**Kick-off: steel-tracked carrier chassis**

A drilling contractor wants a bare crawler chassis to carry its own rigs and work platforms. It runs the machines itself and pays for every repair. We plan 200 a year.

**Load and duty**
- 8,000 kg on the move and 9,500 kg parked, shared by four mounting points.
- 2.2 km/h on the level, and a 30° slope fully loaded. It must hold there if the oil supply fails.
- Wet clay and crushed stone. Travel is mostly on the level; slopes and turns on the spot are short. The drives should run 3,000 travel hours before overhaul.
- Ground pressure, on the move with 8,000 kg, below 65 kPa.

**What it must fit**
- The mounting points are 670 mm apart across and 1,140 mm along, with their tops no more than 660 mm above ground. The rig's base is 1,000 mm wide and must drop between the tracks.
- The contractor's power pack gives each track up to 300 bar and 82 L/min. Its hoses end in G1/2 working lines and G1/4 drain and pilot lines.
- Its excavators run tracks of 135 mm pitch, with shoe bolts 99 and 72 mm apart in rows 44 mm apart. Shoes must interchange.
- At most 3.0 m long, 2.3 m wide and 2,100 kg empty. At least 250 mm of ground clearance under whatever joins the tracks.

**Upkeep**
Two fitters must be able to retension a track from the side of the machine, and open a track or change a roller in the field with hand tools.

**Money and making**
Factory cost is to stay under €15,000. We are a steel fabrication and machining works with our own forge and foundry. Our press brake cannot fold a deep U, and wheels approaching 400 mm across are too large for our lathe.

---

## What a loaded slope asks

I allow 1,830 kg for the chassis, so it weighs 9,830 kg loaded, or 96.4 kN. On 30° the weight pulls back with 48.2 kN, and I add 8.3 kN for rolling. Half of that on a 229 mm sprocket radius is 6,470 N m per track.

Three other cases size the structure:
- **Hump:** one roller a side carries everything, 48 kN each.
- **Turn on the spot:** the tracks pull in opposite directions.
- **Reverse:** the top run is taut, so the idler bears twice the chain's pull.

## Choices at the limits

| Question | Option | Result |
|---|---|---|
| Shoe width, on 2,056 mm of ground contact | 350 mm | 67 kPa, fails |
| | **400 mm** | 59 kPa |
| | 450 mm | 52 kPa, but more steel than the target needs |
| Drive for 8,200 N m at 210 bar | Motor straight on the sprocket | 2.45 L a turn; the brake must hold 5,520 N m |
| | One 8:1 planetary stage | 307 cm³; the brake must hold 690 N m |
| | **Two stages, 53:1** | 56 cm³ with losses; the brake must hold 104 N m |
| Side frame | Closed box | Stiffer, but traps mud and shuts the rollers in |
| | **Channel open below** | Mud falls out; rollers go in from below |
| Idler mounting | Rigid | A stone in the sprocket stretches the chain |
| | **On springs** | Gives 45 mm |

## Frame between the tracks

The gauge is 1,630 mm, which leaves 1,228 mm between the shoes for the 1,000 mm base. Two 152.4 mm square tubes, 7.94 mm thick, join the side frames at the mounting spacing. Four lengths of the same tube stand on them as posts. The price decides for stock tube and cut plate here; frame castings would need patterns and more machining.

- **Beam, travelling:** 19.6 kN × 480 mm / 202 cm³ = 47 N/mm². Parked it is 55.
- **Beam, turning at rated pull:** 17.9 kN × 683 mm / 202 cm³ = 61 N/mm².
- **Channel on a hump:** 19.6 kN × 595 mm / 225 cm³ = 52 N/mm², taken through the bolt holes.

Load and turn together give at most 108 N/mm² of S355's 355, so the tubes need no lengthwise ties, but the beams' end welds do all the squaring and aren't worked out yet. Ribs stand inside the channels near the beams. Each channel is two bent halves welded along the top, because the brake can't fold the full U.

## Chain and rollers

The pitch and shoe bolts are given. Each chain has 41 link sets with 22 mm pins. At stall a pin bears 51.1 kN / (2 × 380 mm²) = 67 N/mm² in shear. The sprocket has 21 gaps and the bushings use every second one, so each gap works on alternate turns.

Five bottom rollers a side carry 9.6 kN each on even ground. Their flatted shafts bear on welded seats, so the end bolts only hold them. On a hump a shaft sees 24.1 kN × 56 mm / 4.6 cm³ = 290 N/mm² at its shoulder. Two top rollers a side share the bottom rollers' bushes, seals and collars, which serves the cost aim.

## Keeping the chain taut

A grease cylinder pushes the idler forward. Behind it, two springs of opposite hands, one inside the other, are preloaded: 367 × 164 + 125 × 160 = 80 kN. Reversing at rated torque asks for 72 kN, so the idler stays put if the springs come within 10% of their force. At 45 mm of recoil the springs reach 102 kN, the stall load, and a tube stops them.

The 63 mm rod then needs 260 bar of grease at preload and 330 bar on the stop. The fill and relief valve is reached through an opening in the outer wall. It bleeds toward the idler, away from the fitter.

## Travel drive inside the track's width

- **Speed:** 82 L/min in 56.4 cm³, less 5% leakage, gives 1,380 rpm. Divided by 53 that is 26 rpm, or 2.2 km/h.
- **Torque:** about 8,200 N m at 210 bar and 11,700 at 300 bar, against the 6,470 needed.
- **Brake:** its spring holds 255 N m at the motor, against 104 on the slope. Working pressure lifts the brake, so it closes when supply fails.

Both stages run in one ring of 80 teeth, so one broach cuts them both. The slow carrier is fixed to the motor casing, and the ring turns with the hub and sprocket. Slow planet needles carry 34.8 kN at rated torque: (82/34.8)^(10/3) million turns at 65 rpm last about 4,500 h.

The cover ends 54 mm inside the shoe's outer edge. A rolled guard surrounds the motor on the inner side.

## Materials and processes at 200 a year

| Pieces | Material | Process and what it asks |
|---|---|---|
| Channels, ribs, brackets, guards | S355 | Laser or plasma cut; one bend per channel half |
| Beams, posts | S355 | Sawn from square tube |
| Links, shoes | 42CrMo4 | Forged with 6° draft; 32,800 links and 16,400 shoes a year pay for dies |
| Track pins; bushings | 42CrMo4; 16MnCr5 | Cut or turned, hardened, ground |
| Rollers, shafts, collars | 42CrMo4 | Turned from bar; rollers and shafts hardened and ground |
| Roller and idler bushes | Phosphor bronze | Turned from tube, grooves broached |
| Sprocket, idler | 42CrMo4 | Sand-cast, then milled, as the lathe is too small |
| Casing, hub, cover | Ductile iron | Sand-cast, turned, drilled |
| Suns, planets, planet pins | 16MnCr5 | Turned, gears hobbed, case-hardened |
| Ring gear, carriers | 42CrMo4 | Turned; ring broached, carriers milled |
| Planet holders | S355 | Laser-cut, reamed |
| Yoke, slide blocks | 42CrMo4 | Sawn from flat bar, bored |
| Recoil springs | Spring steel | Coiled, peened, pressed solid once |
| Grease cylinder, spring seats | S355 | Turned |
| Piston rod; ring nut | C45 | Turned; the rod ground and hard-chromed |

Bought in are the motor cartridge with brake and valve block, the bearings, face seals, grease valve and fasteners.

## Hoses

The chassis carries no wiring and no hoses. The contractor's hoses pass through a 200 × 40 mm opening in each end plate to the motor's ports, which are plugged at delivery.

## Building and repairing it

1. Weld each side frame, then face, bore and drill the drive's seat, so that weld distortion doesn't tilt the sprocket.
2. Join both side frames with the beams, add the posts, and paint.
3. Slide spring packs and idlers in from the front. Bolt bottom rollers in from below and top rollers from above.
4. Bolt on drives and sprockets.
5. Wind each chain round and close it with its master pin.

The master pin is only 0.015 mm tight and is kept by a spring pin, so a hammer and drift open the track. For a new hub seal the reducer comes apart from outside by its screws and one ring nut.

## Check against the brief

- **8,000 kg moving, 9,500 kg parked:** beams and channels stay below S355's 355 N/mm² while the posts share the load evenly; the idler's fork comes nearest, 250 under 28 kN sideways. Parked on a hump, a roller shaft sees 340 of about 650 N/mm². The notch at its shoulder, the beam-end welds, and the frame on slopes and diagonal humps are to be worked out, then load-tested.
- **2.2 km/h:** 2.22 km/h with 5% leakage, which is assumed. Above 5.7% it is missed, so the motor's supplier must state the leakage.
- **30° slope, and holding there:** torque and brake suffice; to be tested. Grip must reach tan 30° = 0.58, which loose stone may not give, and tipping isn't worked out; both need the contractor's ground and the rig's centre of gravity.
- **Ground pressure:** met as a mean, 59 kPa of 65 on the move; parked with 9,500 kg it rises to 68 kPa.
- **Size:** met. Length is 2.61 m, or 2.66 m with the idler fully out, of 3.0 m; width is 2.03 m of 2.3.
- **Mounting:** met. Spacing is 670 × 1,140 mm, the tops are at 593 mm of 660, and the gap is 1,228 mm. The posts end as plain tube, so the rig's fastening is still to be agreed and drawn.
- **Clearance under the beams:** met, 290 mm against 250.
- **Mass:** 1,830 kg against 2,100 is an estimate; to be weighed.
- **Shoes and ports:** pitch, bolt pattern and port sizes are met; one of the contractor's shoes is to be tried on the chain.
- **3,000 h:** to be tested, seals and chain too, in wet clay and stone. The needles reach it. At rated torque with shocks the gear flanks see an estimated 1,790 N/mm², above the 1,500 they bear for good, so slopes and spot turns use up their life; the hours they allow must be worked out before release. Level travel leaves about 930. The outer hub bearing carries most of the chain's pull, and its life needs the supplier's rating.
- **Field repairs:** retensioning from the side is provided for; track and roller changes are to be tried with two fitters.
- **€15,000:** not costed; quotes and shop hours are still to be added up. Stock tube, cut plate and shared roller ends serve it.

I accept one more compromise. The tracks stand about 27 mm above the posts, so a base wider than the gap needs packing. 
The adjuster has no outward stop except the chain, so it must not be pumped with the chain open. That hazard remains until a bolted stop on the frame limits its travel.

design.py (build123d, millimetres) builds the pieces and their assembly, and ends with product, the parts list, where each made piece names the folder of its shop programs. Part 1 of 3:

FILE: design.py
"""Steel crawler chassis with four mounting posts: a welded frame, two hydraulic travel drives and two chains of 41 links.

x runs across, y forward from the sprocket axis to the idlers, z up from the floor.
"""

import functools
import math
from collections import defaultdict, namedtuple

from build123d import *


# ---- Stock and fits
S355, C45, ALLOY, CASE = "structural steel S355", "steel C45", "alloy steel 42CrMo4", "case-hardening steel 16MnCr5"
IRON, BRONZE, BEARING_STEEL = "ductile iron", "phosphor bronze", "bearing steel 100Cr6"
THIN_SHEET, SHEET, PLATE, THICK_PLATE, FORK_T, HEAVY_PLATE, SLAB = 6.35, 7.94, 9.53, 15.88, 19.05, 25.4, 38.1
TIGHT, PIN_TIGHT, LIGHT = 0.09, 0.07, 0.04  # a pressed shaft or pin is so much larger than its bore
RUNNING = 0.08  # a running shaft is so much smaller
DOWEL_SLIP, DOWEL_POSITION = 0.03, 0.03  # a dowel is pressed into one piece and slips into the other, whose hole is so much larger; each hole's axis lies in a zone so wide
EDGE_BREAK = 0.5  # on cut edges that a hand meets, where the piece isn't tumbled
JOURNAL_PLAY = 0.18  # a bronze bush closes by half of this when it is pressed in
FORGE_DRAFT = 6
COARSE = {6: 1, 10: 1.5, 12: 1.75, 14: 2, 16: 2, 24: 3}
CLEAR = {6: 6.6, 10: 10.5, 12: 13, 14: 15, 16: 17.5}  # holes for screws
SUNK_HEAD = 2.24  # an ISO 10642 head, in diameters of its thread
KEEPER_D = 5  # ISO 8752 spring pins

# ---- Chain. A link set starts at its pin: y runs to its bushing, z to the rail.
PITCH, LINKS = 135, 41
RAIL, FOOT = 40, 32  # from the pin's axis to the rail and to the shoe
LINK_IN, LINK_MID, LINK_WEB, LINK_OUT, LINK_BOSS = 23, 42, 55, 60, 62  # faces, from the chain's middle
LINK_STOCK, LINK_RELIEF = 3, 1  # forged over on rail and foot; milled off where two links overlap
LINK_OVERLAP = 38
EYE_R, BOSS_R = 30, 23
WINDOW_L, WINDOW_LOW, WINDOW_HIGH, WINDOW_R = 69, -18, 16, 5
PIN_D, PIN_L = 22, 128
MASTER_TIGHT, MASTER_HEAD_D, MASTER_HEAD, MASTER_TAIL, MASTER_KEEPER_L = 0.015, 28, 5, 11, 32  # one pin of each chain is driven with a hammer
BUSHING_D, BUSHING_BORE, BUSHING_L, EYE_LEAD = 35, 22.4, 85.2, 0.6
JOINT_SEAL_D, JOINT_SEAL_DEEP, JOINT_SEAL_W = 31, 5, 6.2  # the bushing squeezes its lip to 5.4, and thrusts on the link round it; it fills 80% of its room
SHOE_W, SHOE_T, SHOE_EDGE_R = 400, 7, 1.5
GROUSER_H, GROUSER_STEP, GROUSER_TIP, GROUSER_ROOT = 15, 48, 8, 14
SHOE_BOLTS = [(49.5, PITCH / 2 - 22), (36, PITCH / 2 + 22)]  # the 99 x 72 x 44 pattern of 135 mm chains
PAD_HOLE_X, MUD_D, MUD_L = 145, 20, 44
NOTCH_X, NOTCH_W, NOTCH_Y = 43, 44, 124
NUT_AF, NUT_H = 19, 12
PIN_Z = FOOT + SHOE_T + GROUSER_H

# ---- Sprocket and idler
GAUGE = 1630
TEETH = 21  # every second gap takes a bushing
LINK_TURN = 2 * 360 / TEETH
PITCH_R = PITCH / 2 / math.sin(math.radians(LINK_TURN / 2))
AXLE_Z = PIN_Z + PITCH_R
TIP_R, SEAT_R, FLANK_ANGLE = 242, 18.5, 30
TOOTH_W, TOOTH_TIP_W, RIM_R, SPROCKET_WEB = 36, 24, 185, 20
IDLER_Y = 2056
IDLER_D, IDLER_W, RIDGE_D, RIDGE_W, IDLER_HUB_W = 357, 110, 396, 40, 120

# ---- Rollers: bottom and top rollers share their bushes, seals and collars
ROLLER_D, ROLLER_FLANGE_D, ROLLER_WAIST_D, ROLLER_W = 116, 136, 96, 152
TOP_D, TOP_FLANGE_D, TOP_WAIST_D = 90, 112, 76
TREAD_IN, TREAD_OUT = 28, 62
ROLLER_Z, TOP_Z = PIN_Z + RAIL + ROLLER_D / 2 + 0.15, 480
ROLLER_STEP = 345
ROLLER_YS = [355 + k * ROLLER_STEP for k in range(5)]
TOP_YS = [760, 1380]
JOURNAL_D, STUB_D, STUB_FLAT = 40, 36, 14
BUSH_D, BUSH_L, BUSH_FLANGE_D, BUSH_FLANGE = 48, 30, 58, 3
CAVITY_D, CAVITY = 62, 16
FACE_SEAL_BORE, FACE_SEAL_D, FACE_SEAL_W, FACE_SEAL_DEEP = 50.5, 76, 22, 10.5  # type DF: two like halves in two facing square bores
RESERVOIR_D, RESERVOIR_L, IDLER_RESERVOIR_D, IDLER_RESERVOIR_L = 62, 56, 78, 24  # 100 cm3 of oil in a roller, 70 in an idler
COLLAR_D, COLLAR_BOSS_D, COLLAR_BOSS, COLLAR_DISC = 88, 48, 13.7, 30.5
OIL_WAY_D, OIL_WAY_R, OIL_GROOVE, OIL_NOTCH_W, OIL_NOTCH = 4, 28, 1.2, 6.35, 1.5
OIL_PLUG_D, OIL_PLUG_L, OIL_PLUG_Z, OIL_PLUG_THREAD = 8, 8, 20, 12  # DIN 906 M8 x 1
IDLER_MORE = 10  # the idler's shaft, bushes, seals and collars are so much larger: in reverse it bears twice the chain's pull
END_THREAD = 32

# ---- Frame
FRAME_IN, FRAME_LOW, FRAME_TOP, FRAME_BEND = 248, 122, 386, 12
FRAME_W = FRAME_IN + 2 * SHEET
FRAME_REAR, FRAME_FRONT = 282, 2118
IDLER_SLOT_Y, IDLER_SLOT_W, IDLER_SLOT_R, FORK_LEDGE = 1780, 130, 50, 4
ACCESS_Y, ACCESS_L, ACCESS_H = 1875, 180, 42
TUBE, TUBE_WALL, TUBE_R = 152.4, 7.94, 12
BEAM_YS, BEAM_TOP = [500, 1640], 443
POST_X, POST_H = 335, 150
PAYLOAD_KG = 8000  # on the move, shared by the four posts
CAP_RUN = 130
GUARD_R, GUARD_EDGE = 145, 205  # the motor guard's inside, and its edge from the chain's middle
END_PLATE_Y = FRAME_REAR - THICK_PLATE
HOSE_SLOT_X, HOSE_SLOT_Z, HOSE_SLOT_W, HOSE_SLOT_L = 166, 298, 40, 200
GUSSET_L, GUSSET_TIP, GUSSET_ZS = 108, 8, [186, 355]
BRACKET_IN, BRACKET_FOOT, BRACKET_HEAD, BRACKET_TOP = 216, 160, 122, 505
CHAIN_GUARD_BOLTS, CHAIN_GUARD_L, SKIRT_LOW = [-148, -100, 100, 148], 345, 66
IDLER_GUARD_REAR, IDLER_GUARD_FRONT = 1805, 2158
SEAT_L, SEAT_H = 100, 76
BULKHEAD_LOW, BULKHEAD_HOLE, BULKHEAD_BOLT_X = 226, 60, 52
RIB_YS = [BEAM_YS[0] - TUBE / 2, BEAM_YS[0] + TUBE / 2 - PLATE, BEAM_YS[1] - TUBE / 2, BEAM_YS[1] + 10]  # the last stands clear of a roller
RIB_LOW, RIB_HOLE, SHELF_Z = 185, 156, 232
GUIDE_W, GUIDE_H, GUIDE_REAR, GUIDE_FRONT, GUIDE_PLAY = 31.75, 25.4, RIB_YS[-1] + PLATE, 2106, 0.6  # they start against the front rib

# ---- Track adjuster
BLOCK_H, BLOCK_T, BLOCK_NOSE, BLOCK_ARM, BLOCK_THREAD = 63.5, 22.225, 40, 206, 24
BLOCK_X = IDLER_HUB_W / 2 + 1 + COLLAR_DISC
YOKE_T, YOKE_W, YOKE_BOLT_Z = 50.8, 2 * (BLOCK_X + BLOCK_T), 22
YOKE_BORE, YOKE_BORE_DEEP, NIPPLE_Z, GREASE_WAY_D = 30, 36, 30, 9
GREASE_VALVE_D, GREASE_VALVE_PITCH, GREASE_VALVE_WAIST, GREASE_VALVE_WELL_D, BLEED_D, VALVE_KEEPER_L = 14, 1.5, 12, 25, 4, 50
GREASE_VALVE_TOP, KEEPER_DEEP, GREASE_VALVE_WELL, GREASE_VALVE_THREAD, BLEED_DEEP, GREASE_VALVE_SEAT = 10, 23, 34, 54, 57, 60  # depths in the yoke's end
RAM_D, RAM_BORE, BARREL_D, BARREL_L, BARREL_DEEP, RAM_SEAT = 63, 63.3, 94, 163, 148, 14  # 260 bar in the grease at the springs' preload, 330 on their stop
SLACKEN, TAKE_UP, RECOIL = 35, 50, 45
# In reverse the idler bears twice the chain's pull: 72 kN at rated torque, 102 kN at stall.
# Two springs of opposite hands, one inside the other, have 367 and 125 N/mm: together 80 kN as fitted, and 102 kN on the stop tube, where the wires bear 870 N/mm2.
SPRING_D, SPRING_WIRE, SPRING_COILS, SPRING_FITTED, SPRING_FREE = 150, 30, 13, 580, 744
INNER_SPRING_D, INNER_WIRE, INNER_COILS, INNER_FREE, SEAT_STEP_D, SEAT_STEP = 87.5, 17.462, 22, 720, 89, 10
INNER_FITTED = SPRING_FITTED - 2 * SEAT_STEP
FRONT_SEAT_T, REAR_SEAT_T, SEAT_BOSS_D, SEAT_BOSS, SEAT_SPIGOT = 30, 20, 51, 40, 18
TIE_BORE, TIE_L, TIE_HEAD_DEEP = 24.5, 670, 31
STOP_D, STOP_WALL = 50.8, 12.7  # it also keeps the springs straight
YOKE_Y = IDLER_Y - BLOCK_ARM - YOKE_T
FRONT_SEAT_Y = YOKE_Y - BARREL_L - SLACKEN
SPRING_Y = FRONT_SEAT_Y - FRONT_SEAT_T - SPRING_FITTED
BULKHEAD_Y = SPRING_Y - REAR_SEAT_T

# ---- Travel drive. Its z runs outward from the chain's middle, its y forward.
PLATE_IN, SEAT_D, SEAT_DEEP = -102, 282, 2
PLATE_OUT = PLATE_IN + HEAVY_PLATE
DRIVE_SEAT = PLATE_OUT - SEAT_DEEP  # faced and bored when the frame is welded
SPIGOT_D, FRAME_CIRCLE, CASING_FLANGE_D, DRIVE_BOLTS = 204, 250, 278, 12
CASING_REAR, CASING_FLANGE, CASING_NOSE = -121, -56, 19
HUB_D, HUB_FLANGE_D, SPROCKET_CIRCLE, HUB_REAR, HUB_FLANGE, HUB_FRONT = 256, 318, 290, -54, -32, 32
DRUM_D, DRUM_CIRCLE, RING_END, COVER_FACE = 248, 226, 133, 146
COVER_SPIGOT_D, COVER_SPIGOT, COVER_DISH_D, COVER_INSIDE, COVER_SCREW_Z = 208, 4, 148, 137.5, 136
PLUG_R, PLUG_ANGLES = 87, [0, 90, 180]
BEARING_BORE, BEARING_D, BEARING_W = 165, 210, 24
BEARING_ZS = [-41, -13]
SEAL_LAND_D, HUB_SEAL_BORE, SEAL_BORE_D, HUB_SEAL_W = 181.3, 191, 220, 26  # type DF
SEAL_FACE = (CASING_FLANGE + HUB_REAR) / 2
MOTOR_BORE, MOTOR_FLOOR, END_CIRCLE = 104, -9, 178
END_ANGLES, END_DOWEL_ANGLE, RELEASE_ANGLE, RELEASE_D, END_PILOT = [30, 90, 150, 210, 270, 330], 0, 180, 5, 7
# The brake: 9.5 kN on four faces hold 255 N m at the motor; 34 bar on the step between the piston's two bores lift it
BRAKE_BORE, BRAKE_FLOOR, BRAKE_DISC, BRAKE_LUGS, BRAKE_SLOT_W = 130, -75, 3, 6, 9.525
BRAKE_PACK, BRAKE_SMALL_D, BRAKE_STEP, BRAKE_LARGE_D = BRAKE_FLOOR - 5 * BRAKE_DISC, 142, -98, 154
PISTONS, PISTON_D, PISTON_R, SWASH_ANGLE, SWASH_Z = 9, 19, 34, 18, -33  # 56 cm3 a turn
MOTOR_SHAFT_D, VALVE_FACE, VALVE_BODY = 30, -180, -168
FACE_PORTS = [(x, y) for x in (-31, 31) for y in (-6, 18)]
RATING_PLATE, RATING_PLATE_Y = (56, 34, 0.8), 48
WORK_PORTS, WORK_PORT_Y, WORK_PORT_Z = [-26, 26], 72, -154
END_COVER_THREAD, HUB_THREAD = 25, 19  # depths
DOWEL_ANGLES, DOWEL_L, RING_DOWEL_HOLE = [15, 105, 195, 285], 30, 10.05  # on the drum's wide circle the dowels need more room
SWASH_DOWEL_R, SWASH_DOWEL_ANGLE = 42, 270
RING_NUT_D, RING_NUT_PITCH, RING_NUT_Z, RING_NUT_T, RING_NUT_HOLES = 188, 2, BEARING_ZS[1] + BEARING_W, 7, 9  # M165 x 2
LOCK_R, LOCK_D, LOCK_L = 88.5, 5, 16  # a pin in the slow carrier: its four places and the nut's nine holes set the nut in steps of 10 degrees
RING_PILOT, JOINT_CORD, JOINT_CHAMFER = 5, 1.5, 2.05  # the O-rings at both ends of the ring gear lie in chamfers

# ---- Two planetary stages in one ring, 53 to 1
# At 8,200 N m a slow mesh carries 17.4 kN and a fast one 4.6 kN: 1,440 and 1,350 N/mm2 on the suns' pitch circles, 690 on the ring's.
# That torque is for steep slopes and turns on the spot, and with shocks the flanks bear it for a limited time; level travel asks 2,200 N m at most, which they bear for good.
# A slow planet's needles (C 82 kN) then last 4,500 h at full speed, a fast one's (C 37 kN) 4,800 h; both have a static safety of 3.8 at stall.
MODULE, PRESSURE_ANGLE, SHIFT, BACKLASH, RING_TEETH, RING_TIP_D = 2.5, 25, 0.4, 0.12, 80, 195
FAST_SUN, FAST_PLANET, SLOW_SUN, SLOW_PLANET, FAST_SUN_TIP_D = 10, 35, 16, 32, 31.2
FAST_PLANETS, SLOW_PLANETS = 3, 4
FAST_R, SLOW_R = MODULE * (FAST_SUN + FAST_PLANET) / 2, MODULE * (SLOW_SUN + SLOW_PLANET) / 2
PLANET_PIN_D, PLANET_BORE, SLOW_NEEDLES_L, FAST_NEEDLES_L = 35, 45, 49, 20  # needle cages K 35 x 45, which run on the pin and in the planet
SHIM_D, SHIM_T, PLANET_PLAY, PLANET_ROOM = 52, 1, 0.2, 1  # thrust washers AS 3552
# Each carrier is a cheek with legs between the planets. A holder, dowelled to the legs, is the second cheek, so each pin lies in two holes.
SLOW_CARRIER_D, SLOW_CHEEK, SLOW_LEG_R, SLOW_W, SLOW_SHANK_D, SLOW_HOLDER_BORE = 189, 12, 60, 52, 25, 68
CARRIER_D, CARRIER_T, FAST_LEG_R, FAST_W, FAST_SHANK_D, FAST_HOLDER_D, FAST_HOLDER_BORE = 164, 8, 44, 22.5, 22, 144, 34
SLOW_LEG_DOWEL, SLOW_LEG_SCREWS, FAST_LEG_DOWEL, FAST_LEG_SCREWS, LEG_THREAD = (82, 0), [(84, -17.5), (84, 17.5)], (64, 0), [(51, 0)], 12
LEG_TRIM_D = 19.05  # takes the feather edge off a leg, where a planet's room runs out through the rim
# Eight dowels pass the slow carrier's torque to the casing, 22 kN each at stall; four screws hold it on
TORQUE_DOWEL_D, TORQUE_DOWEL_R, TORQUE_DOWEL_ANGLE, CARRIER_SCREW_R, CARRIER_THREAD = 16, 66, 27, 42, 15
CARRIER_Z, CARRIER_BOSS_D, CARRIER_BOSS, CARRIER_BORE, SUN_SPLINE_D = 96, 64, 9.5, 37.5, 45
SUN_WASHER_BORE, SUN_WASHER_D, SUN_WASHER_T, THRUST_PLATE_D, THRUST_PLATE_T, THRUST_PLAY = 25, 42, 3, 60, 3, 0.5  # LS 2542
SLOW_FLOOR, FAST_FLOOR = CASING_NOSE + SLOW_CHEEK, CARRIER_Z + CARRIER_T
SLOW_Z, FAST_Z = SLOW_FLOOR + SHIM_T + PLANET_PLAY, FAST_FLOOR + SHIM_T + PLANET_PLAY
SLOW_TOP, FAST_TOP = SLOW_Z + SLOW_W + PLANET_PLAY + SHIM_T, FAST_Z + FAST_W + PLANET_PLAY + SHIM_T
SUN_END = FAST_TOP + THIN_SHEET
THRUST_PLATE_Z = SUN_END + THRUST_PLAY
SUN_SHAFT_D, SUN_SHAFT_COVE = 19.4, 4  # 120 N/mm2 of shear at rated torque, 175 at stall; the coves add a fifth
SPLINE_TEETH, SPLINE_D, SPLINE_Z, SPLINE_L, SPLINE_PLAY = 22, 24, -3, 20, 0.05  # module 1
CARRIER_RATIO = -RING_TEETH / SLOW_SUN
MOTOR_RATIO = CARRIER_RATIO - (1 - CARRIER_RATIO) * RING_TEETH / FAST_SUN

UP = (Align.CENTER, Align.CENTER, Align.MIN)
DOWN = (Align.CENTER, Align.CENTER, Align.MAX)


# ---------------------------------------------------------------- Sketch helpers

def polar(r, degrees):
    return r * math.cos(math.radians(degrees)), r * math.sin(math.radians(degrees))


def bolt_circle(d, start=0, z=0):
    return [(*polar(d / 2, start + k * 360 / DRIVE_BOLTS), z) for k in range(DRIVE_BOLTS)]


def outline(corners):
    """A flat shape through corners (x, y), or (x, y, radius) where they are rounded."""
    with BuildSketch() as shape:
        points = [c[:2] for c in corners]
        turning = sum(a[0] * b[1] - a[1] * b[0] for a, b in zip(points, points[1:] + points[:1]))
        Polygon(*(points if turning > 0 else points[::-1]), align=None)
        for x, y, radius in (c for c in corners if len(c) == 3):
            fillet(shape.vertices().sort_by_distance((x, y, 0))[0], radius)
    return shape.sketch


def half_section(steps):
    """The points (r, z) of a turned piece from its steps (diameter, z), or (diameter, z, chamfer)."""
    corners, points = [Vector(s[0] / 2, s[1]) for s in steps], []
    for k, (step, here) in enumerate(zip(steps, corners)):
        ends = [here + (other - here).normalized() * step[2] for other in (corners[k - 1], corners[(k + 1) % len(steps)])] if len(step) == 3 else [here]
        points += [(p.X, p.Y) for p in ends]
    return points


def both_ends(half):
    """The steps of a piece that is the same at both ends, from those of its upper half."""
    return half + [(s[0], -s[1], *s[2:]) for s in reversed(half)]


def section(steps):
    return Plane.XZ * outline(half_section(steps))


def turned(steps):
    with BuildPart() as piece:
        revolve(section(steps), Axis.Z)
    return piece.part


def ring(bore, outside, low, high):
    return turned([(bore, low), (outside, low), (outside, high), (bore, high)])


def tapped_hole(d, deep):
    """A blind thread downward from z = 0, with its core hole drilled three pitches deeper."""
    core, end = d - COARSE[d], -deep - 3 * COARSE[d]
    return turned([(0, 0), (d, 0), (d, -deep), (core, -deep), (core, end), (0, end - 0.18 * core)])


def sunk_hole(d, deep):
    """A hole for a countersunk screw, downward from z = 0."""
    head = SUNK_HEAD * d
    return turned([(0, 0), (head, 0), (CLEAR[d], (CLEAR[d] - head) / 2), (CLEAR[d], -deep), (0, -deep)])


def flank(teeth, shift, backlash, root, tip, module):
    """Points (radius, degrees from the tooth's middle) up one involute flank."""
    pressure, pitch_r = math.radians(PRESSURE_ANGLE), module * teeth / 2
    base, involute = pitch_r * math.cos(pressure), lambda a: math.tan(a) - a
    half = (module * (math.pi / 2 + 2 * shift * math.tan(pressure)) - backlash) / 2 / pitch_r + involute(pressure)
    start, count = max(base, root), 5 if teeth < 20 else 3
    radii = [start + (tip - start) * (k / (count - 1)) ** 1.3 for k in range(count)]
    return [(r, math.degrees(half - involute(math.acos(base / r)))) for r in radii]


def gear(teeth, shift, backlash=BACKLASH, module=MODULE, root=None, tip=None):
    """A spur gear's outline, with a tooth on +x."""
    root = root or module * (teeth / 2 + shift - 1.25)
    side = flank(teeth, shift, backlash, root, tip or module * (teeth / 2 + shift + 1), module)
    edges, step = [], 360 / teeth
    for k in range(teeth):
        rising, falling = ([polar(r, k * step + way * a) for r, a in side] for way in (-1, 1))
        feet = [polar(root, k * step + a) for a in (-side[0][1], side[0][1], step / 2, step - side[0][1])]
        tooth = [*rising, polar(side[-1][0], k * step), *falling[::-1]]
        edges += [Edge.make_three_point_arc(*tooth[n:n + 3]) for n in range(0, len(tooth) - 1, 2)] + [Edge.make_three_point_arc(*feet[1:])]
        if side[0][0] > root:
            edges += [Edge.make_line(feet[0], rising[0]), Edge.make_line(falling[0], feet[1])]
    return Face(Wire(edges))


def tip_d(teeth, shift, module=MODULE):
    return module * (teeth + 2 + 2 * shift)


# ---------------------------------------------------------------- Chain

def link_half(way):
    """The forged outline round one eye: the pin's (way 1) or the bushing's (way -1)."""
    top, low, end = RAIL + LINK_STOCK, -FOOT - LINK_STOCK, PITCH - LINK_OVERLAP - 1
    along = lambda y, z: (PITCH / 2 + way * (y - PITCH / 2), z)
    with BuildSketch() as shape:
        with BuildLine():
            arc = ThreePointArc(*(along(*polar(EYE_R, a)) for a in (152, 220, 290)))
            Polyline(arc @ 1, along(24, low), along(end, low), along(end, WINDOW_HIGH + 4), along(end - 12, top), along(-12, top), arc @ 0)
        make_face()
        fillet([v for v in shape.vertices() if abs(v.Y - top) < 0.01 or abs(v.Y - low) < 0.01], 5)
    return shape.sketch


@functools.cache
def link_forging():
    """A right link as it leaves the dies, which part at LINK_MID."""
    parting = Plane.YZ.offset(LINK_MID)
    with BuildPart() as link:
        extrude(parting * link_half(1), LINK_OUT - LINK_MID, dir=(1, 0, 0), taper=FORGE_DRAFT)
        recess = [(LINK_WEB, WINDOW_LOW + 3, 3), (LINK_OUT + 1, WINDOW_LOW + 1), (LINK_OUT + 1, RAIL - 11), (LINK_WEB, RAIL - 14, 3)]
        extrude(Plane.XZ * outline(recess), PITCH, both=True, mode=Mode.SUBTRACT)
        with Locations(Plane.YZ.offset(LINK_WEB)):
            Cone(BOSS_R, BOSS_R - 2, LINK_BOSS - LINK_WEB, align=UP)
        inner = Plane((LINK_MID, PITCH, 0), x_dir=(0, -1, 0), z_dir=(-1, 0, 0))
        extrude(inner * link_half(1), LINK_MID - LINK_IN, taper=FORGE_DRAFT)
    return link.part


def link_window(grown=0):
    with BuildSketch() as window:
        with Locations((PITCH / 2, (WINDOW_LOW + WINDOW_HIGH) / 2)):
            RectangleRounded(WINDOW_L + 2 * grown, WINDOW_HIGH - WINDOW_LOW + 2 * grown, WINDOW_R)
    return window.sketch


EYE_MOUTHS = [(PIN_D, LINK_BOSS, 0, -1), (PIN_D, LINK_MID + LINK_RELIEF + JOINT_SEAL_DEEP, 0, 1), (BUSHING_D, LINK_IN, PITCH, 1)]  # where pin and bushing enter


@functools.cache
def make_right_link():
    with BuildPart() as link:
        add(link_forging())
        split(bisect_by=Plane.XY.offset(RAIL), keep=Keep.BOTTOM)
        split(bisect_by=Plane.XY.offset(-FOOT), keep=Keep.TOP)
        with Locations((LINK_MID + LINK_RELIEF, LINK_OVERLAP, 0)):
            Box(PITCH, PITCH, PITCH, align=(Align.MAX, Align.MAX, Align.CENTER), mode=Mode.SUBTRACT)
        with Locations((LINK_MID - LINK_RELIEF, PITCH - LINK_OVERLAP, 0)):
            Box(PITCH, PITCH, PITCH, align=(Align.MIN, Align.MIN, Align.CENTER), mode=Mode.SUBTRACT)
        with BuildSketch(Plane.YZ):
            add(link_window())
            Circle(PIN_D / 2)
            with Locations((PITCH, 0)):
                Circle(BUSHING_D / 2)
        extrude(amount=PITCH, mode=Mode.SUBTRACT)
        with Locations(Plane.YZ.offset(LINK_MID + LINK_RELIEF)):
            Cylinder(JOINT_SEAL_D / 2, JOINT_SEAL_DEEP, align=UP, mode=Mode.SUBTRACT)
        for d, x, y, way in EYE_MOUTHS:
            with Locations(Plane((x, y, 0), z_dir=(way, 0, 0))):
                Cone(d / 2 + EYE_LEAD, d / 2, EYE_LEAD, align=UP, mode=Mode.SUBTRACT)
        with Locations(*[(x, y, -FOOT) for x, y in SHOE_BOLTS]):
            Cylinder(CLEAR[12] / 2, FOOT, align=UP, mode=Mode.SUBTRACT)
    return link.part


def make_left_link():
    with BuildPart() as link:
        add(mirror(make_right_link(), Plane.YZ, mode=Mode.PRIVATE))
    return link.part


TRACK_PIN = both_ends([(0, PIN_L / 2), (PIN_D + PIN_TIGHT, PIN_L / 2, 1.5)])
TRACK_BUSHING = both_ends([(BUSHING_BORE, BUSHING_L / 2, 0.5), (BUSHING_D + TIGHT, BUSHING_L / 2, 0.6)])
MASTER_D, MASTER_END, MASTER_KEEPER_Z = PIN_D + MASTER_TIGHT, -LINK_BOSS - MASTER_TAIL, -LINK_BOSS - KEEPER_D / 2 - 0.5
MASTER_PIN = [(0, MASTER_END), (MASTER_D, MASTER_END, 2), (MASTER_D, LINK_BOSS), (MASTER_HEAD_D, LINK_BOSS), (MASTER_HEAD_D, LINK_BOSS + MASTER_HEAD, 1), (0, LINK_BOSS + MASTER_HEAD)]


def make_track_pin():
    return turned(TRACK_PIN)


def make_master_pin():
    """Closes the chain on the chassis. Its head marks it, and a spring pin keeps it in."""
    with BuildPart() as pin:
        revolve(section(MASTER_PIN), Axis.Z)
        with Locations(Pos(0, 0, MASTER_KEEPER_Z) * Rot(90, 0, 0)):
            Cylinder(KEEPER_D / 2, 2 * PIN_D, mode=Mode.SUBTRACT)
    return pin.part


def make_track_bushing():
    return turned(TRACK_BUSHING)


def make_joint_seal():
    """Its lip, at z = 0, lies on the bushing's end, and folds into the room outside it."""
    bore, outside, wide = PIN_D + 1, JOINT_SEAL_D, JOINT_SEAL_W
    return turned([(bore + 2, 0), (outside - 2, 0), (outside - 3, 2), (outside, 3.5), (outside, wide), (bore + 1, wide), (bore, wide - 2), (bore, 2)])


# The shoe's inner face; its lip curls under the edge of the next shoe
SHOE_INSIDE = [(4, -FOOT), (123, -FOOT), (133, -24.5), (147, -22)]


@functools.cache
def shoe_forging():  # forged, where a steel mill would roll the section
    back, tip = -FOOT - SHOE_T, -PIN_Z
    tread = [(146.3, -28.3, SHOE_EDGE_R), (140, -30.4), (134, -30.8)]
    for y in (PITCH / 2 + GROUSER_STEP, PITCH / 2, PITCH / 2 - GROUSER_STEP):
        tread += [(y + GROUSER_ROOT / 2, back, 3), (y + GROUSER_TIP / 2, tip, 2), (y - GROUSER_TIP / 2, tip, 2), (y - GROUSER_ROOT / 2, back, 3)]
    with BuildPart() as shoe:
        extrude(Plane.YZ * outline(SHOE_INSIDE + tread + [(5, back, SHOE_EDGE_R)]), SHOE_W, both=True)
        lean = math.tan(math.radians(FORGE_DRAFT))
        ends = [(way * (SHOE_W / 2 + (z + FOOT) * lean), z) for way, z in ((-1, 0), (-1, tip - 1), (1, tip - 1), (1, 0))]
        extrude(Plane.XZ * outline(ends), 2 * PITCH, both=True, mode=Mode.INTERSECT)
        parting = Wire.make_polygon([(0, y, z) for y, z in SHOE_INSIDE], close=False)
        rims = [e for e in shoe.edges() if abs(e.center().X) > SHOE_W / 4]
        chamfer([e for e in rims if parting.distance_to((0, e.center().Y, e.center().Z)) > 1], EDGE_BREAK)  # sunk in the die; the mill breaks the parting's edge
        with BuildSketch(Plane.XY.offset(back - 2)):
            with Locations((-NOTCH_X, NOTCH_Y), (NOTCH_X, NOTCH_Y)):
                RectangleRounded(NOTCH_W + 2, 50, 8, align=(Align.CENTER, Align.MIN))
        extrude(amount=22, taper=FORGE_DRAFT, mode=Mode.SUBTRACT)
    return shoe.part


SHOE_HOLES = [(way * x, y) for bolt_x, y in SHOE_BOLTS for x in (bolt_x, PAD_HOLE_X) for way in (-1, 1)]


def make_shoe():
    with BuildPart() as shoe:
        add(shoe_forging())
        with BuildSketch():
            with Locations(*SHOE_HOLES):
                Circle(CLEAR[12] / 2)
            with Locations((0, SHOE_BOLTS[0][1])):
                SlotOverall(MUD_L, MUD_D)
            with Locations((0, SHOE_BOLTS[1][1])):
                Circle(MUD_D / 2)
        extrude(amount=-PIN_Z, mode=Mode.SUBTRACT)
    return shoe.part


def make_track_nut():
    with BuildPart() as nut:
        Box(NUT_AF, NUT_AF, NUT_H, align=UP)
        chamfer(nut.edges().filter_by(Axis.X), 1)
        Hole(12 / 2)
    return nut.part


# ---------------------------------------------------------------- Sprocket and idler

SPROCKET_HALF = [(2 * RIM_R - 24, SPROCKET_WEB / 2), (2 * RIM_R, TOOTH_W / 2), (2 * (PITCH_R - SEAT_R) + 12, TOOTH_W / 2)]
SPROCKET = both_ends([(HUB_D + 0.5, SPROCKET_WEB / 2, 1), *SPROCKET_HALF, (2 * TIP_R, TOOTH_TIP_W / 2)])


def tooth_gap(inset=0):
    """The seat and the two flanks of the gap on +x, as points: outside, tangent, root, tangent, outside."""
    seat = Vector(PITCH_R, 0) + Vector(*polar(SEAT_R - inset, 90 + FLANK_ANGLE))
    out = seat + Vector(*polar(45, FLANK_ANGLE))
    return [(out.X, out.Y), (seat.X, seat.Y), (PITCH_R - SEAT_R + inset, 0), (seat.X, -seat.Y), (out.X, -out.Y)]


def tooth_gaps(inset=0):
    a, b, root, c, d = tooth_gap(inset)
    gap = Face(Wire([Edge.make_line(a, b), Edge.make_three_point_arc(b, root, c), Edge.make_line(c, d), Edge.make_line(d, a)]))
    with BuildSketch() as gaps:
        with PolarLocations(0, TEETH):
            add(gap)
    return gaps.sketch


def make_sprocket():
    with BuildPart() as sprocket:
        revolve(section(SPROCKET), Axis.Z)
        extrude(tooth_gaps(), TOOTH_W, both=True, mode=Mode.SUBTRACT)
        with PolarLocations(SPROCKET_CIRCLE / 2, DRIVE_BOLTS):
            Hole(CLEAR[14] / 2)
    return sprocket.part


IDLER_HUB_D, IDLER_WEB, IDLER_RIM_D, WEB_HOLE_R, WEB_HOLE_D, WEB_HOLES = 112, 20, 314, 118, 9, 6
IDLER_BORE, IDLER_CAVITY_D, IDLER_SEAL_D = BUSH_D + IDLER_MORE, CAVITY_D + IDLER_MORE, FACE_SEAL_D + IDLER_MORE
IDLER_DISH = [(IDLER_HUB_D + 8, IDLER_WEB / 2, 10), (IDLER_RIM_D - 8, IDLER_WEB / 2, 12), (IDLER_RIM_D, IDLER_W / 2, 3)]


def make_idler():
    rim = [(IDLER_D, IDLER_W / 2), (IDLER_D, RIDGE_W / 2), (RIDGE_D - 2, RIDGE_W / 2), (RIDGE_D, 0)]
    half = [(IDLER_HUB_D, IDLER_HUB_W / 2), *IDLER_DISH, *rim]
    corners = [(s[0] / 2, *s[1:]) for s in [(0, IDLER_HUB_W / 2), *half]]
    with BuildPart() as idler:
        revolve(Plane.XZ * outline(corners + [(c[0], -c[1], *c[2:]) for c in corners[-2::-1]]), Axis.Z)
        Hole(IDLER_BORE / 2)
        with Locations((0, 0, IDLER_HUB_W / 2), (0, 0, -IDLER_HUB_W / 2)):
            Cylinder(IDLER_CAVITY_D / 2, 2 * CAVITY, mode=Mode.SUBTRACT)
            Cylinder(IDLER_SEAL_D / 2, 2 * FACE_SEAL_DEEP, mode=Mode.SUBTRACT)
        mouths = [e for e in idler.edges().filter_by(GeomType.CIRCLE) if e.radius == IDLER_BORE / 2 or e.radius == IDLER_SEAL_D / 2 and abs(e.center().Z) > IDLER_HUB_W / 2 - 1]
        chamfer(mouths, 0.5)
        Cylinder(IDLER_RESERVOIR_D / 2, IDLER_RESERVOIR_L, mode=Mode.SUBTRACT)
        with PolarLocations(WEB_HOLE_R, WEB_HOLES):
            Hole(WEB_HOLE_D / 2)  # drains
    return idler.part


# ---------------------------------------------------------------- Rollers

def roller_shell(tread, flange, waist):
    face = ROLLER_W / 2
    bore = [(RESERVOIR_D, RESERVOIR_L / 2), (BUSH_D, RESERVOIR_L / 2), (BUSH_D, face - CAVITY, 0.5), (CAVITY_D, face - CAVITY), (CAVITY_D, face - FACE_SEAL_DEEP),
            (FACE_SEAL_D, face - FACE_SEAL_DEEP), (FACE_SEAL_D, face, 1)]
    return both_ends(bore + [(flange, face, 2), (flange, TREAD_OUT + 3), (tread, TREAD_OUT), (tread, TREAD_IN), (waist, TREAD_IN - 3)])


def wheel_shaft(width, length):
    shoulder = width / 2 + 1 - COLLAR_BOSS
    return both_ends([(0, length / 2), (STUB_D + TIGHT, length / 2, 1.5), (STUB_D + TIGHT, shoulder), (JOURNAL_D - JOURNAL_PLAY, shoulder, 0.5)])


def idler_size(steps):
    return [(d and d + IDLER_MORE, *rest) for d, *rest in steps]


BOTTOM_ROLLER = roller_shell(ROLLER_D, ROLLER_FLANGE_D, ROLLER_WAIST_D)
TOP_ROLLER = roller_shell(TOP_D, TOP_FLANGE_D, TOP_WAIST_D)
BOTTOM_SHAFT = wheel_shaft(ROLLER_W, FRAME_IN)
TOP_SHAFT = wheel_shaft(ROLLER_W, BRACKET_IN)
IDLER_SHAFT = idler_size(wheel_shaft(IDLER_HUB_W, YOKE_W))
FLAT_L = PLATE + 2
BUSH = [(JOURNAL_D, BUSH_FLANGE, 0.5), (BUSH_FLANGE_D, BUSH_FLANGE), (BUSH_FLANGE_D, 0), (BUSH_D + TIGHT, 0), (BUSH_D + TIGHT, -BUSH_L, 1), (JOURNAL_D, -BUSH_L, 0.5)]
COLLAR = [(STUB_D, -COLLAR_BOSS, 1), (COLLAR_BOSS_D, -COLLAR_BOSS, 0.5), (COLLAR_BOSS_D, 0), (COLLAR_D, 0, 1), (COLLAR_D, COLLAR_DISC, 3), (STUB_D, COLLAR_DISC, 0.5)]


def face_seal_half(bore, outside, width):
    """An iron ring with its lapped face on z = 0, and the rubber washer that carries it in the bore and presses it on its twin; drawn as one"""
    floor = -width / 2
    return turned([(bore, -3), (outside - 14, 0), (outside - 4, 0), (outside - 4, -3), (outside - 10, -3), (outside, floor + 4), (outside, floor, 1), (outside - 8, floor),
                   (bore + 5, floor + 2.5), (bore, floor + 2.5)])


def oiled_bush(steps):
    """Two grooves along its bore join the reservoir to the face seal."""
    with BuildPart() as bush:
        revolve(section(steps), Axis.Z)
        Box(steps[0][0] + 2 * OIL_GROOVE, OIL_WAY_D, 4 * BUSH_L, mode=Mode.SUBTRACT)
    return bush.part


def oiled_collar(steps, more):
    """Holds the standing half of a face seal. Oil goes in at the plug in its rim, on inside the seal, and through the notch in its boss."""
    seal, rim, way = FACE_SEAL_D + more, (COLLAR_D + more) / 2, OIL_WAY_R + more / 2
    with BuildPart() as collar:
        revolve(section(steps), Axis.Z)
        revolve(section([(COLLAR_BOSS_D + more, 0), (seal + 1, 0), (seal, 0.5), (seal, FACE_SEAL_DEEP), (COLLAR_BOSS_D + more, FACE_SEAL_DEEP)]), Axis.Z, mode=Mode.SUBTRACT)
        with Locations((0, 0, -COLLAR_BOSS)):
            Box(seal, OIL_NOTCH_W, OIL_NOTCH, align=UP, mode=Mode.SUBTRACT)
        with Locations((way, 0, FACE_SEAL_DEEP)):
            Cylinder(OIL_WAY_D / 2, OIL_PLUG_Z - FACE_SEAL_DEEP, align=UP, mode=Mode.SUBTRACT)
        with Locations(Pos(rim, 0, OIL_PLUG_Z) * Rot(0, 90, 0)):
            Cylinder(OIL_PLUG_D / 2, OIL_PLUG_THREAD, align=DOWN, mode=Mode.SUBTRACT)
            Cylinder((OIL_PLUG_D - 1) / 2, rim - way + OIL_WAY_D / 2, align=DOWN, mode=Mode.SUBTRACT)
    return collar.part


def make_bottom_roller():
    return turned(BOTTOM_ROLLER)


def make_top_roller():
    return turned(TOP_ROLLER)


def bolted_shaft(steps, length):
    with BuildPart() as shaft:
        revolve(section(steps), Axis.Z)
        with Locations(Pos(0, 0, length / 2), Pos(0, 0, -length / 2) * Rot(180, 0, 0)):
            add(tapped_hole(16, END_THREAD), mode=Mode.SUBTRACT)
    return shaft.part


def make_bottom_shaft():
    with BuildPart() as shaft:
        add(bolted_shaft(BOTTOM_SHAFT, FRAME_IN))
        with Locations((-STUB_FLAT, 0, FRAME_IN / 2), (-STUB_FLAT, 0, -FRAME_IN / 2)):  # flats that carry the seats
            Box(STUB_D, STUB_D, 2 * FLAT_L, align=(Align.MAX, Align.CENTER, Align.CENTER), mode=Mode.SUBTRACT)
    return shaft.part


def make_top_shaft():
    return bolted_shaft(TOP_SHAFT, BRACKET_IN)


def make_idler_shaft():
    return turned(IDLER_SHAFT)


def make_wheel_bush():
    return oiled_bush(BUSH)


def make_end_collar():
    return oiled_collar(COLLAR, 0)


def make_idler_bush():
    return oiled_bush(idler_size(BUSH))


def make_idler_collar():
    return oiled_collar(idler_size(COLLAR), IDLER_MORE)


# ---------------------------------------------------------------- Frame

WALL_HOLES = ROLLER_YS + [ROLLER_YS[2] + y for y in CHAIN_GUARD_BOLTS]


def idler_slot(ledge=0):
    with BuildSketch() as slot:
        with Locations((0, IDLER_SLOT_Y + ledge)):
            RectangleRounded(IDLER_SLOT_W - 2 * ledge, IDLER_D + 100, IDLER_SLOT_R - ledge, align=(Align.CENTER, Align.MIN))
    return slot.sketch


def make_right_channel_half():  # the brake can't fold so deep a U, so it is welded from two halves along its top
    inside, outside = FRAME_IN / 2, FRAME_W / 2
    with BuildPart() as half:
        angle = [(outside, FRAME_LOW), (outside, FRAME_TOP, FRAME_BEND + SHEET), (0, FRAME_TOP), (0, FRAME_TOP - SHEET), (inside, FRAME_TOP - SHEET, FRAME_BEND), (inside, FRAME_LOW)]
        extrude(Plane.XZ.offset(-FRAME_REAR) * outline(angle), FRAME_FRONT - FRAME_REAR, dir=(0, 1, 0))
        with BuildSketch(Plane.YZ):
            with Locations(*[(y, ROLLER_Z) for y in WALL_HOLES]):
                Circle(CLEAR[16] / 2)
            with Locations((ACCESS_Y, AXLE_Z)):
                SlotOverall(ACCESS_L, ACCESS_H)  # reaches the grease valve
        extrude(amount=FRAME_W, mode=Mode.SUBTRACT)
        extrude(Plane.XY.offset(FRAME_TOP) * idler_slot(), -SHEET, mode=Mode.SUBTRACT)
        foot = half.faces().sort_by(Axis.Z)[0].edges().filter_by(Axis.Y)
        access = half.faces().sort_by(Axis.X)[-1].inner_wires().sort_by(SortBy.LENGTH)[-1].edges()
        chamfer(foot + access, EDGE_BREAK)
    return half.part


def make_left_channel_half():
    with BuildPart() as half:
        add(mirror(make_right_channel_half(), Plane.YZ, mode=Mode.PRIVATE))
    return half.part


def plate(corners, thick, holes=(), hole_d=CLEAR[16]):
    with BuildPart() as piece:
        extrude(outline(corners), thick)
        for x, y in holes:
            with Locations((x, y)):
                Hole(hole_d / 2)
    return piece.part


def dressed(blank):
    """A plate whose cut edges are broken on both faces."""
    with BuildPart() as piece:
        add(blank)
        chamfer(piece.edges().filter_by(Plane.XY), EDGE_BREAK)
    return piece.part


def end_plate_blank():
    """Its x runs inward from the chain's middle, its y up from the axle."""
    low, top, outer = FRAME_LOW - AXLE_Z, GUARD_R + PLATE, -FRAME_W / 2 - 4
    with BuildPart() as piece:
        extrude(outline([(outer, low), (GUARD_EDGE + 4, low), (GUARD_EDGE + 4, top), (outer, top, 25)]), THICK_PLATE)
        with BuildSketch():
            with Locations((HOSE_SLOT_X, HOSE_SLOT_Z - AXLE_Z)):
                SlotOverall(HOSE_SLOT_L, HOSE_SLOT_W, rotation=90)
        extrude(amount=THICK_PLATE, mode=Mode.SUBTRACT)
    return piece.part


def make_end_plate():
    return dressed(end_plate_blank())


def make_gusset():
    wide = GUARD_EDGE - FRAME_W / 2
    return plate([(0, 0), (wide, 0), (wide, GUSSET_TIP), (GUSSET_TIP, GUSSET_L), (0, GUSSET_L)], PLATE)


def make_shelf():  # backs the end plate against the drive's pull
    length = RIB_YS[0] - FRAME_REAR
    return plate([(-FRAME_IN / 2, 0), (FRAME_IN / 2, 0), (FRAME_IN / 2, length), (-FRAME_IN / 2, length)], PLATE)


def make_fork_plate():
    """Doubles the channel's top round the idler, and ties its two sides: 28 kN sideways on the idler leave 250 N/mm2 in the fork."""
    with BuildPart() as piece:
        with BuildSketch():
            with Locations((0, GUIDE_REAR)):
                Rectangle(FRAME_IN - 2 * FRAME_BEND, GUIDE_FRONT - GUIDE_REAR, align=(Align.CENTER, Align.MIN))
            add(idler_slot(FORK_LEDGE), mode=Mode.SUBTRACT)
        extrude(amount=FORK_T)
    return piece.part


def d_shape(r):
    with BuildSketch() as shape:
        Circle(r)
        Rectangle(END_PLATE_Y, 2 * r, align=(Align.MIN, Align.CENTER))
    return shape.sketch


DRIVE_BOLT_START = 15
PLATE_BORE = SPIGOT_D + 0.1


def make_drive_plate():
    """The drive's seat is on top."""
    with BuildPart() as piece:
        extrude(d_shape(GUARD_R), HEAVY_PLATE)
        seat = HEAVY_PLATE - SEAT_DEEP
        revolve(section([(0, 0), (PLATE_BORE, 0), (PLATE_BORE, seat, 1), (SEAT_D, seat), (SEAT_D, HEAVY_PLATE), (0, HEAVY_PLATE)]), Axis.Z, mode=Mode.SUBTRACT)
        with PolarLocations(FRAME_CIRCLE / 2, DRIVE_BOLTS, DRIVE_BOLT_START):
            Hole(CLEAR[16] / 2)
    return piece.part


GUARD_W = GUARD_EDGE + PLATE_OUT


def make_motor_guard():
    with BuildPart() as guard:
        extrude(d_shape(GUARD_R + PLATE), GUARD_W)
        extrude(d_shape(GUARD_R), GUARD_W, mode=Mode.SUBTRACT)
        chamfer([e for e in guard.edges().group_by(Axis.Z)[-1] if e.length > 2 * PLATE], EDGE_BREAK)  # the open rim
    return guard.part


def square_tube(length):
    with BuildPart() as tube:
        with BuildSketch():
            RectangleRounded(TUBE, TUBE, TUBE_R)
            RectangleRounded(TUBE - 2 * TUBE_WALL, TUBE - 2 * TUBE_WALL, TUBE_R - TUBE_WALL, mode=Mode.SUBTRACT)
        extrude(amount=length)
    return tube.part


BEAM_L = GAUGE - FRAME_W


def make_cross_beam():
    return square_tube(BEAM_L)


def make_post():
    return square_tube(POST_H)


# Each beam ends in a wedge that slopes down onto the channel: two cheeks and a cap
CAP_RISE = BEAM_TOP - FRAME_TOP - SHEET - 1
CAP_SLOPE = math.degrees(math.atan2(CAP_RISE, CAP_RUN))
CAP_W = TUBE - 4


def make_beam_cheek():
    bend = FRAME_BEND + SHEET
    with BuildPart() as cheek:
        with BuildSketch():
            Polygon((0, -bend / 2), (bend, -bend / 2), (bend, 0), (CAP_RUN - 15, 0), (CAP_RUN - 15, 15 * CAP_RISE / CAP_RUN), (0, CAP_RISE), align=None)
            with Locations((bend, -bend)):
                Circle(bend, mode=Mode.SUBTRACT)
        extrude(amount=SHEET)
    return cheek.part


def make_beam_cap():
    length = math.hypot(CAP_RUN, CAP_RISE) - 0.5
    return plate([(0, -CAP_W / 2), (length, -CAP_W / 2), (length, CAP_W / 2), (0, CAP_W / 2)], SHEET)


def make_top_bracket():
    foot, top = FRAME_TOP - TOP_Z, BRACKET_TOP - TOP_Z
    with BuildPart() as bracket:
        with BuildSketch():
            add(outline([(-BRACKET_FOOT / 2, foot), (BRACKET_FOOT / 2, foot), (BRACKET_HEAD / 2, top, 5), (-BRACKET_HEAD / 2, top, 5)]))
            with Locations((0, top)):  # the roller's bolt lies in an open slot
                SlotCenterToCenter(2 * top, CLEAR[16], rotation=90, mode=Mode.SUBTRACT)
        extrude(amount=PLATE)
    return bracket.part


def make_roller_seat():
    low, notch = FRAME_LOW + 2 - ROLLER_Z, STUB_D / 2 + 0.5
    return plate([(-SEAT_L / 2, low), (-notch, low, 3), (-notch, STUB_FLAT, 2), (notch, STUB_FLAT, 2), (notch, low, 3), (SEAT_L / 2, low),
                  (SEAT_L / 2, low + SEAT_H, 8), (-SEAT_L / 2, low + SEAT_H, 8)], PLATE)


def make_chain_guard():
    end, low, top, gap, under = CHAIN_GUARD_L / 2, SKIRT_LOW - ROLLER_Z, 26, SEAT_L / 2 + 16, FRAME_LOW - 12 - ROLLER_Z
    corners = [(-end, top, 8), (-end, low + 28, 20), (-end + 90, low, 120), (end - 90, low, 120), (end, low + 28, 20), (end, top, 8),
               (gap, top, 8), (gap, under, 6), (-gap, under, 6), (-gap, top, 8)]
    return plate(corners, PLATE, [(y, 0) for y in CHAIN_GUARD_BOLTS])


def idler_guard_blank():
    lap, back = FRAME_LOW + 30, FRAME_FRONT - 10
    corners = [(IDLER_GUARD_REAR, SKIRT_LOW, 5), (IDLER_GUARD_FRONT - 160, SKIRT_LOW, 150), (IDLER_GUARD_FRONT, FRAME_LOW - 6, 30),
               (IDLER_GUARD_FRONT, FRAME_TOP - FRAME_BEND - SHEET, 10), (back, FRAME_TOP - FRAME_BEND - SHEET), (back, lap, 20), (IDLER_GUARD_REAR, lap, 5)]
    return plate([(c[0] - IDLER_Y, c[1] - AXLE_Z, *c[2:]) for c in corners], SHEET)


def make_idler_guard():
    return dressed(idler_guard_blank())


def make_guide_bar():
    with BuildPart() as bar:
        Box(GUIDE_W, GUIDE_FRONT - GUIDE_REAR, GUIDE_H)
    return bar.part


def cross_wall(low, hole, thick):
    """A plate across the inside of a channel, with a hole on the axles' line."""
    side, low, top, clip = FRAME_IN / 2, low - AXLE_Z, FRAME_TOP - SHEET - AXLE_Z, FRAME_BEND + 4
    return plate([(-side, low), (side, low), (side, top - clip), (side - clip, top), (clip - side, top), (-side, top - clip)], thick, [(0, 0)], hole)


def make_channel_rib():  # keeps the channel square where a beam meets it
    return cross_wall(RIB_LOW, RIB_HOLE, PLATE)


def make_bulkhead():
    with BuildPart() as bulkhead:
        add(cross_wall(BULKHEAD_LOW, BULKHEAD_HOLE, SLAB))
        with PolarLocations(BULKHEAD_BOLT_X, 2):
            Hole(CLEAR[12] / 2)
    return bulkhead.part


# ---------------------------------------------------------------- Track adjuster

def make_slide_block():
    with BuildPart() as block:
        with Locations((-BLOCK_ARM, 0)):
            Box(BLOCK_ARM + BLOCK_NOSE, BLOCK_H, BLOCK_T, align=(Align.MIN, Align.CENTER, Align.CENTER))
        Hole((STUB_D + IDLER_MORE) / 2)
        with Locations(*[Pos(-BLOCK_ARM, y, 0) * Rot(0, -90, 0) for y in (-YOKE_BOLT_Z, YOKE_BOLT_Z)]):
            add(tapped_hole(10, BLOCK_THREAD), mode=Mode.SUBTRACT)
    return block.part


YOKE_BOLTS = [(way * (BLOCK_X + BLOCK_T / 2), y) for way in (-1, 1) for y in (-YOKE_BOLT_Z, YOKE_BOLT_Z)]

KEEPER_SPOT = (YOKE_W / 2 - KEEPER_DEEP, (GREASE_VALVE_WAIST + KEEPER_D) / 2 + 0.3)
BLEED_SPOT = (YOKE_W / 2 - BLEED_DEEP, 0, YOKE_T)


def make_yoke():
    """Its z runs from the cylinder's face toward the idler, its x to the grease valve."""
    with BuildPart() as yoke:
        Box(YOKE_W, BLOCK_H, YOKE_T, align=UP)
        with Locations(*YOKE_BOLTS):
            Hole(CLEAR[10] / 2)
        with Locations(KEEPER_SPOT):
            Hole(KEEPER_D / 2)
        Cylinder(YOKE_BORE / 2, YOKE_BORE_DEEP, align=UP, mode=Mode.SUBTRACT)
        with Locations(Pos(YOKE_W / 2, 0, NIPPLE_Z) * Rot(0, 90, 0)):
            Cylinder(GREASE_VALVE_WELL_D / 2, GREASE_VALVE_WELL, align=DOWN, mode=Mode.SUBTRACT)
            Cylinder(GREASE_VALVE_D / 2, GREASE_VALVE_THREAD, align=DOWN, mode=Mode.SUBTRACT)
            Cylinder((GREASE_VALVE_D - GREASE_VALVE_PITCH) / 2, GREASE_VALVE_SEAT, align=DOWN, mode=Mode.SUBTRACT)
            Cylinder(GREASE_WAY_D / 2, YOKE_W / 2, align=DOWN, mode=Mode.SUBTRACT)
        with Locations(BLEED_SPOT):  # lets the grease out toward the idler, away from the fitter
            Cylinder(BLEED_D / 2, YOKE_T - NIPPLE_Z, align=DOWN, mode=Mode.SUBTRACT)
    return yoke.part


def make_grease_valve():
    """Its z = 0 is the yoke's end. Its cone shuts the grease way, and its own ball holds the pressure behind the nipple.

    One turn opens the seat to the bleed hole. After three its collar meets the keeper, with 13 mm of thread still in.
    """
    top, seat, collar = -GREASE_VALVE_TOP, -GREASE_VALVE_SEAT, 1 - GREASE_VALVE_WELL
    with BuildPart() as valve:
        with BuildSketch(Plane.XY.offset(top)):
            RegularPolygon(17 / 2, 6, major_radius=False)
        extrude(amount=-10)
        revolve(section([(0, top), (GREASE_VALVE_WAIST, top), (GREASE_VALVE_WAIST, collar + 3), (20, collar + 3), (20, collar), (GREASE_VALVE_D, collar),
                         (GREASE_VALVE_D, 2 - GREASE_VALVE_THREAD), (GREASE_WAY_D + 2, 2 - GREASE_VALVE_THREAD), (GREASE_WAY_D + 2, seat + 1), (GREASE_WAY_D - 2, seat - 1), (0, seat - 1)]), Axis.Z)
        revolve(section([(0, top), (10, top), (10, top - 8), (3, top - 10), (3, seat + 14), (5.5, seat + 13), (5.5, seat - 1), (0, seat - 1)]), Axis.Z, mode=Mode.SUBTRACT)
        with Locations((0, 0, seat + 12.2)):
            Sphere(2.5)
    return valve.part


ROD_SEAL_ID = 63  # rod diameter
ROD_SEAL_OD = 78  # groove diameter
ROD_SEAL_H = 10  # height of the seal
ROD_SEAL_LIP = 0.4  # rod and groove each press a lip back so far
WIPER_D, WIPER_W, GUIDE_RING_D, GUIDE_RING_W = 71, 5, 66, 25
WIPER_Z, ROD_SEAL_Z, GUIDE_RING_Z = 2 - BARREL_L, 13 - BARREL_L, 28 - BARREL_L
ROD_GROOVES = [(WIPER_D, WIPER_Z, WIPER_Z + WIPER_W), (ROD_SEAL_OD, ROD_SEAL_Z, ROD_SEAL_Z + ROD_SEAL_H + 1), (GUIDE_RING_D, GUIDE_RING_Z, GUIDE_RING_Z + GUIDE_RING_W + 0.2)]
GREASE_CYLINDER = [(14, 18), (YOKE_BORE + TIGHT, 18, 1), (YOKE_BORE + TIGHT, 0), (BARREL_D, 0, 2), (BARREL_D, -BARREL_L, 2), (RAM_BORE, -BARREL_L, 0.5),
                   (RAM_BORE, BARREL_DEEP - BARREL_L), (14, BARREL_DEEP - BARREL_L)]
RAM_L = BARREL_DEEP - 3
PISTON_ROD = [(0, RAM_L), (RAM_D - 4.4, RAM_L), (RAM_D - RUNNING, RAM_L - 6), (RAM_D - RUNNING, 0), (RAM_D - 2 + TIGHT, 0), (RAM_D - 2 + TIGHT, -RAM_SEAT, 1), (0, -RAM_SEAT)]
FRONT_SEAT = [(RAM_D - 2, 0, 0.5), (SPRING_D, 0, 2), (SPRING_D, -FRONT_SEAT_T, 1), (SEAT_STEP_D, -FRONT_SEAT_T), (SEAT_STEP_D, -FRONT_SEAT_T - SEAT_STEP, 1),
              (SEAT_BOSS_D, -FRONT_SEAT_T - SEAT_STEP), (SEAT_BOSS_D, -FRONT_SEAT_T - SEAT_BOSS, 2), (TIE_BORE, -FRONT_SEAT_T - SEAT_BOSS), (TIE_BORE, -RAM_SEAT - 1), (RAM_D - 2, -RAM_SEAT - 1)]
REAR_SEAT = [(TIE_BORE, -SEAT_SPIGOT, 0.5), (BULKHEAD_HOLE - 2, -SEAT_SPIGOT, 3), (BULKHEAD_HOLE - 2, 0), (SPRING_D, 0, 2), (SPRING_D, REAR_SEAT_T, 1),
             (SEAT_STEP_D, REAR_SEAT_T), (SEAT_STEP_D, REAR_SEAT_T + SEAT_STEP, 1), (SEAT_BOSS_D, REAR_SEAT_T + SEAT_STEP),
             (SEAT_BOSS_D, REAR_SEAT_T + SEAT_BOSS, 3), (TIE_BORE, REAR_SEAT_T + SEAT_BOSS, 0.5)]
STOP_L = SPRING_FITTED - 2 * SEAT_BOSS - RECOIL


def make_grease_cylinder():
    """The rod runs in a guide ring, clear of the bore, behind its seal and a wiper."""
    with BuildPart() as cylinder:
        revolve(section(GREASE_CYLINDER), Axis.Z)
        for d, low, high in ROD_GROOVES:
            with Locations((0, 0, low)):
                Cylinder(d / 2, high - low, align=UP, mode=Mode.SUBTRACT)
    return cylinder.part


def make_rod_wiper():
    return turned([(RAM_D - RUNNING, 0), (RAM_D + 1.5, 0), (RAM_D + 3, 1.5), (RAM_D + 4, 0), (WIPER_D, 0), (WIPER_D, WIPER_W), (RAM_D + 1.5, WIPER_W)])


def make_guide_ring():
    with BuildPart() as guide:
        add(ring(RAM_D, GUIDE_RING_D, 0, GUIDE_RING_W))
        Box(GUIDE_RING_D, 2, GUIDE_RING_W, align=(Align.MIN, Align.CENTER, Align.MIN), mode=Mode.SUBTRACT)
    return guide.part


def make_piston_rod():
    return turned(PISTON_ROD)


def tie_pocket():
    """Keeps the tie bolt's head, 36 across its flats, from turning."""
    with BuildSketch() as pocket:
        RectangleRounded(44, 36.3, 12)
    return pocket.sketch


def make_front_spring_seat():
    with BuildPart() as seat:
        revolve(section(FRONT_SEAT), Axis.Z)
        extrude(tie_pocket(), -TIE_HEAD_DEEP, mode=Mode.SUBTRACT)
    return seat.part


def make_rear_spring_seat():
    with BuildPart() as seat:
        revolve(section(REAR_SEAT), Axis.Z)
        with PolarLocations(BULKHEAD_BOLT_X, 2):
            Hole(12 / 2)
    return seat.part


def make_stop_tube():
    return ring(STOP_D - 2 * STOP_WALL, STOP_D, 0, STOP_L)


def make_recoil_spring():
    return ring(SPRING_D - 2 * SPRING_WIRE, SPRING_D, 0, SPRING_FITTED)


def make_inner_spring():
    return ring(INNER_SPRING_D - 2 * INNER_WIRE, INNER_SPRING_D, 0, INNER_FITTED)


def make_rod_seal_seal():
    r, w = ROD_SEAL_ID / 2, (ROD_SEAL_OD - ROD_SEAL_ID) / 2
    m = r + w / 2
    with BuildPart() as seal:
        with BuildSketch(Plane.XZ):
            with BuildLine():  # heel, outer lip, the open U, inner lip; the flanks stand back behind the lips
                Polyline((m, 0.55 * ROD_SEAL_H), (m - 0.2 * w, ROD_SEAL_H), (r + 0.12 * w, ROD_SEAL_H), (r - ROD_SEAL_LIP, 0.82 * ROD_SEAL_H), (r + 0.05 * w, 0.4 * ROD_SEAL_H), (r + 0.02 * w, 0.06 * ROD_SEAL_H), (r + 0.07 * w, 0),
                         (r + 0.93 * w, 0), (r + 0.98 * w, 0.06 * ROD_SEAL_H), (r + 0.95 * w, 0.4 * ROD_SEAL_H), (r + w + ROD_SEAL_LIP, 0.82 * ROD_SEAL_H), (r + 0.88 * w, ROD_SEAL_H), (m + 0.2 * w, ROD_SEAL_H), (m, 0.55 * ROD_SEAL_H))
            make_face()
            fillet(vertices().sort_by(lambda v: abs(v.X - m) + abs(v.Z - 0.55 * ROD_SEAL_H))[0], 0.1 * w)
        revolve(axis=Axis.Z)
    return seal.part
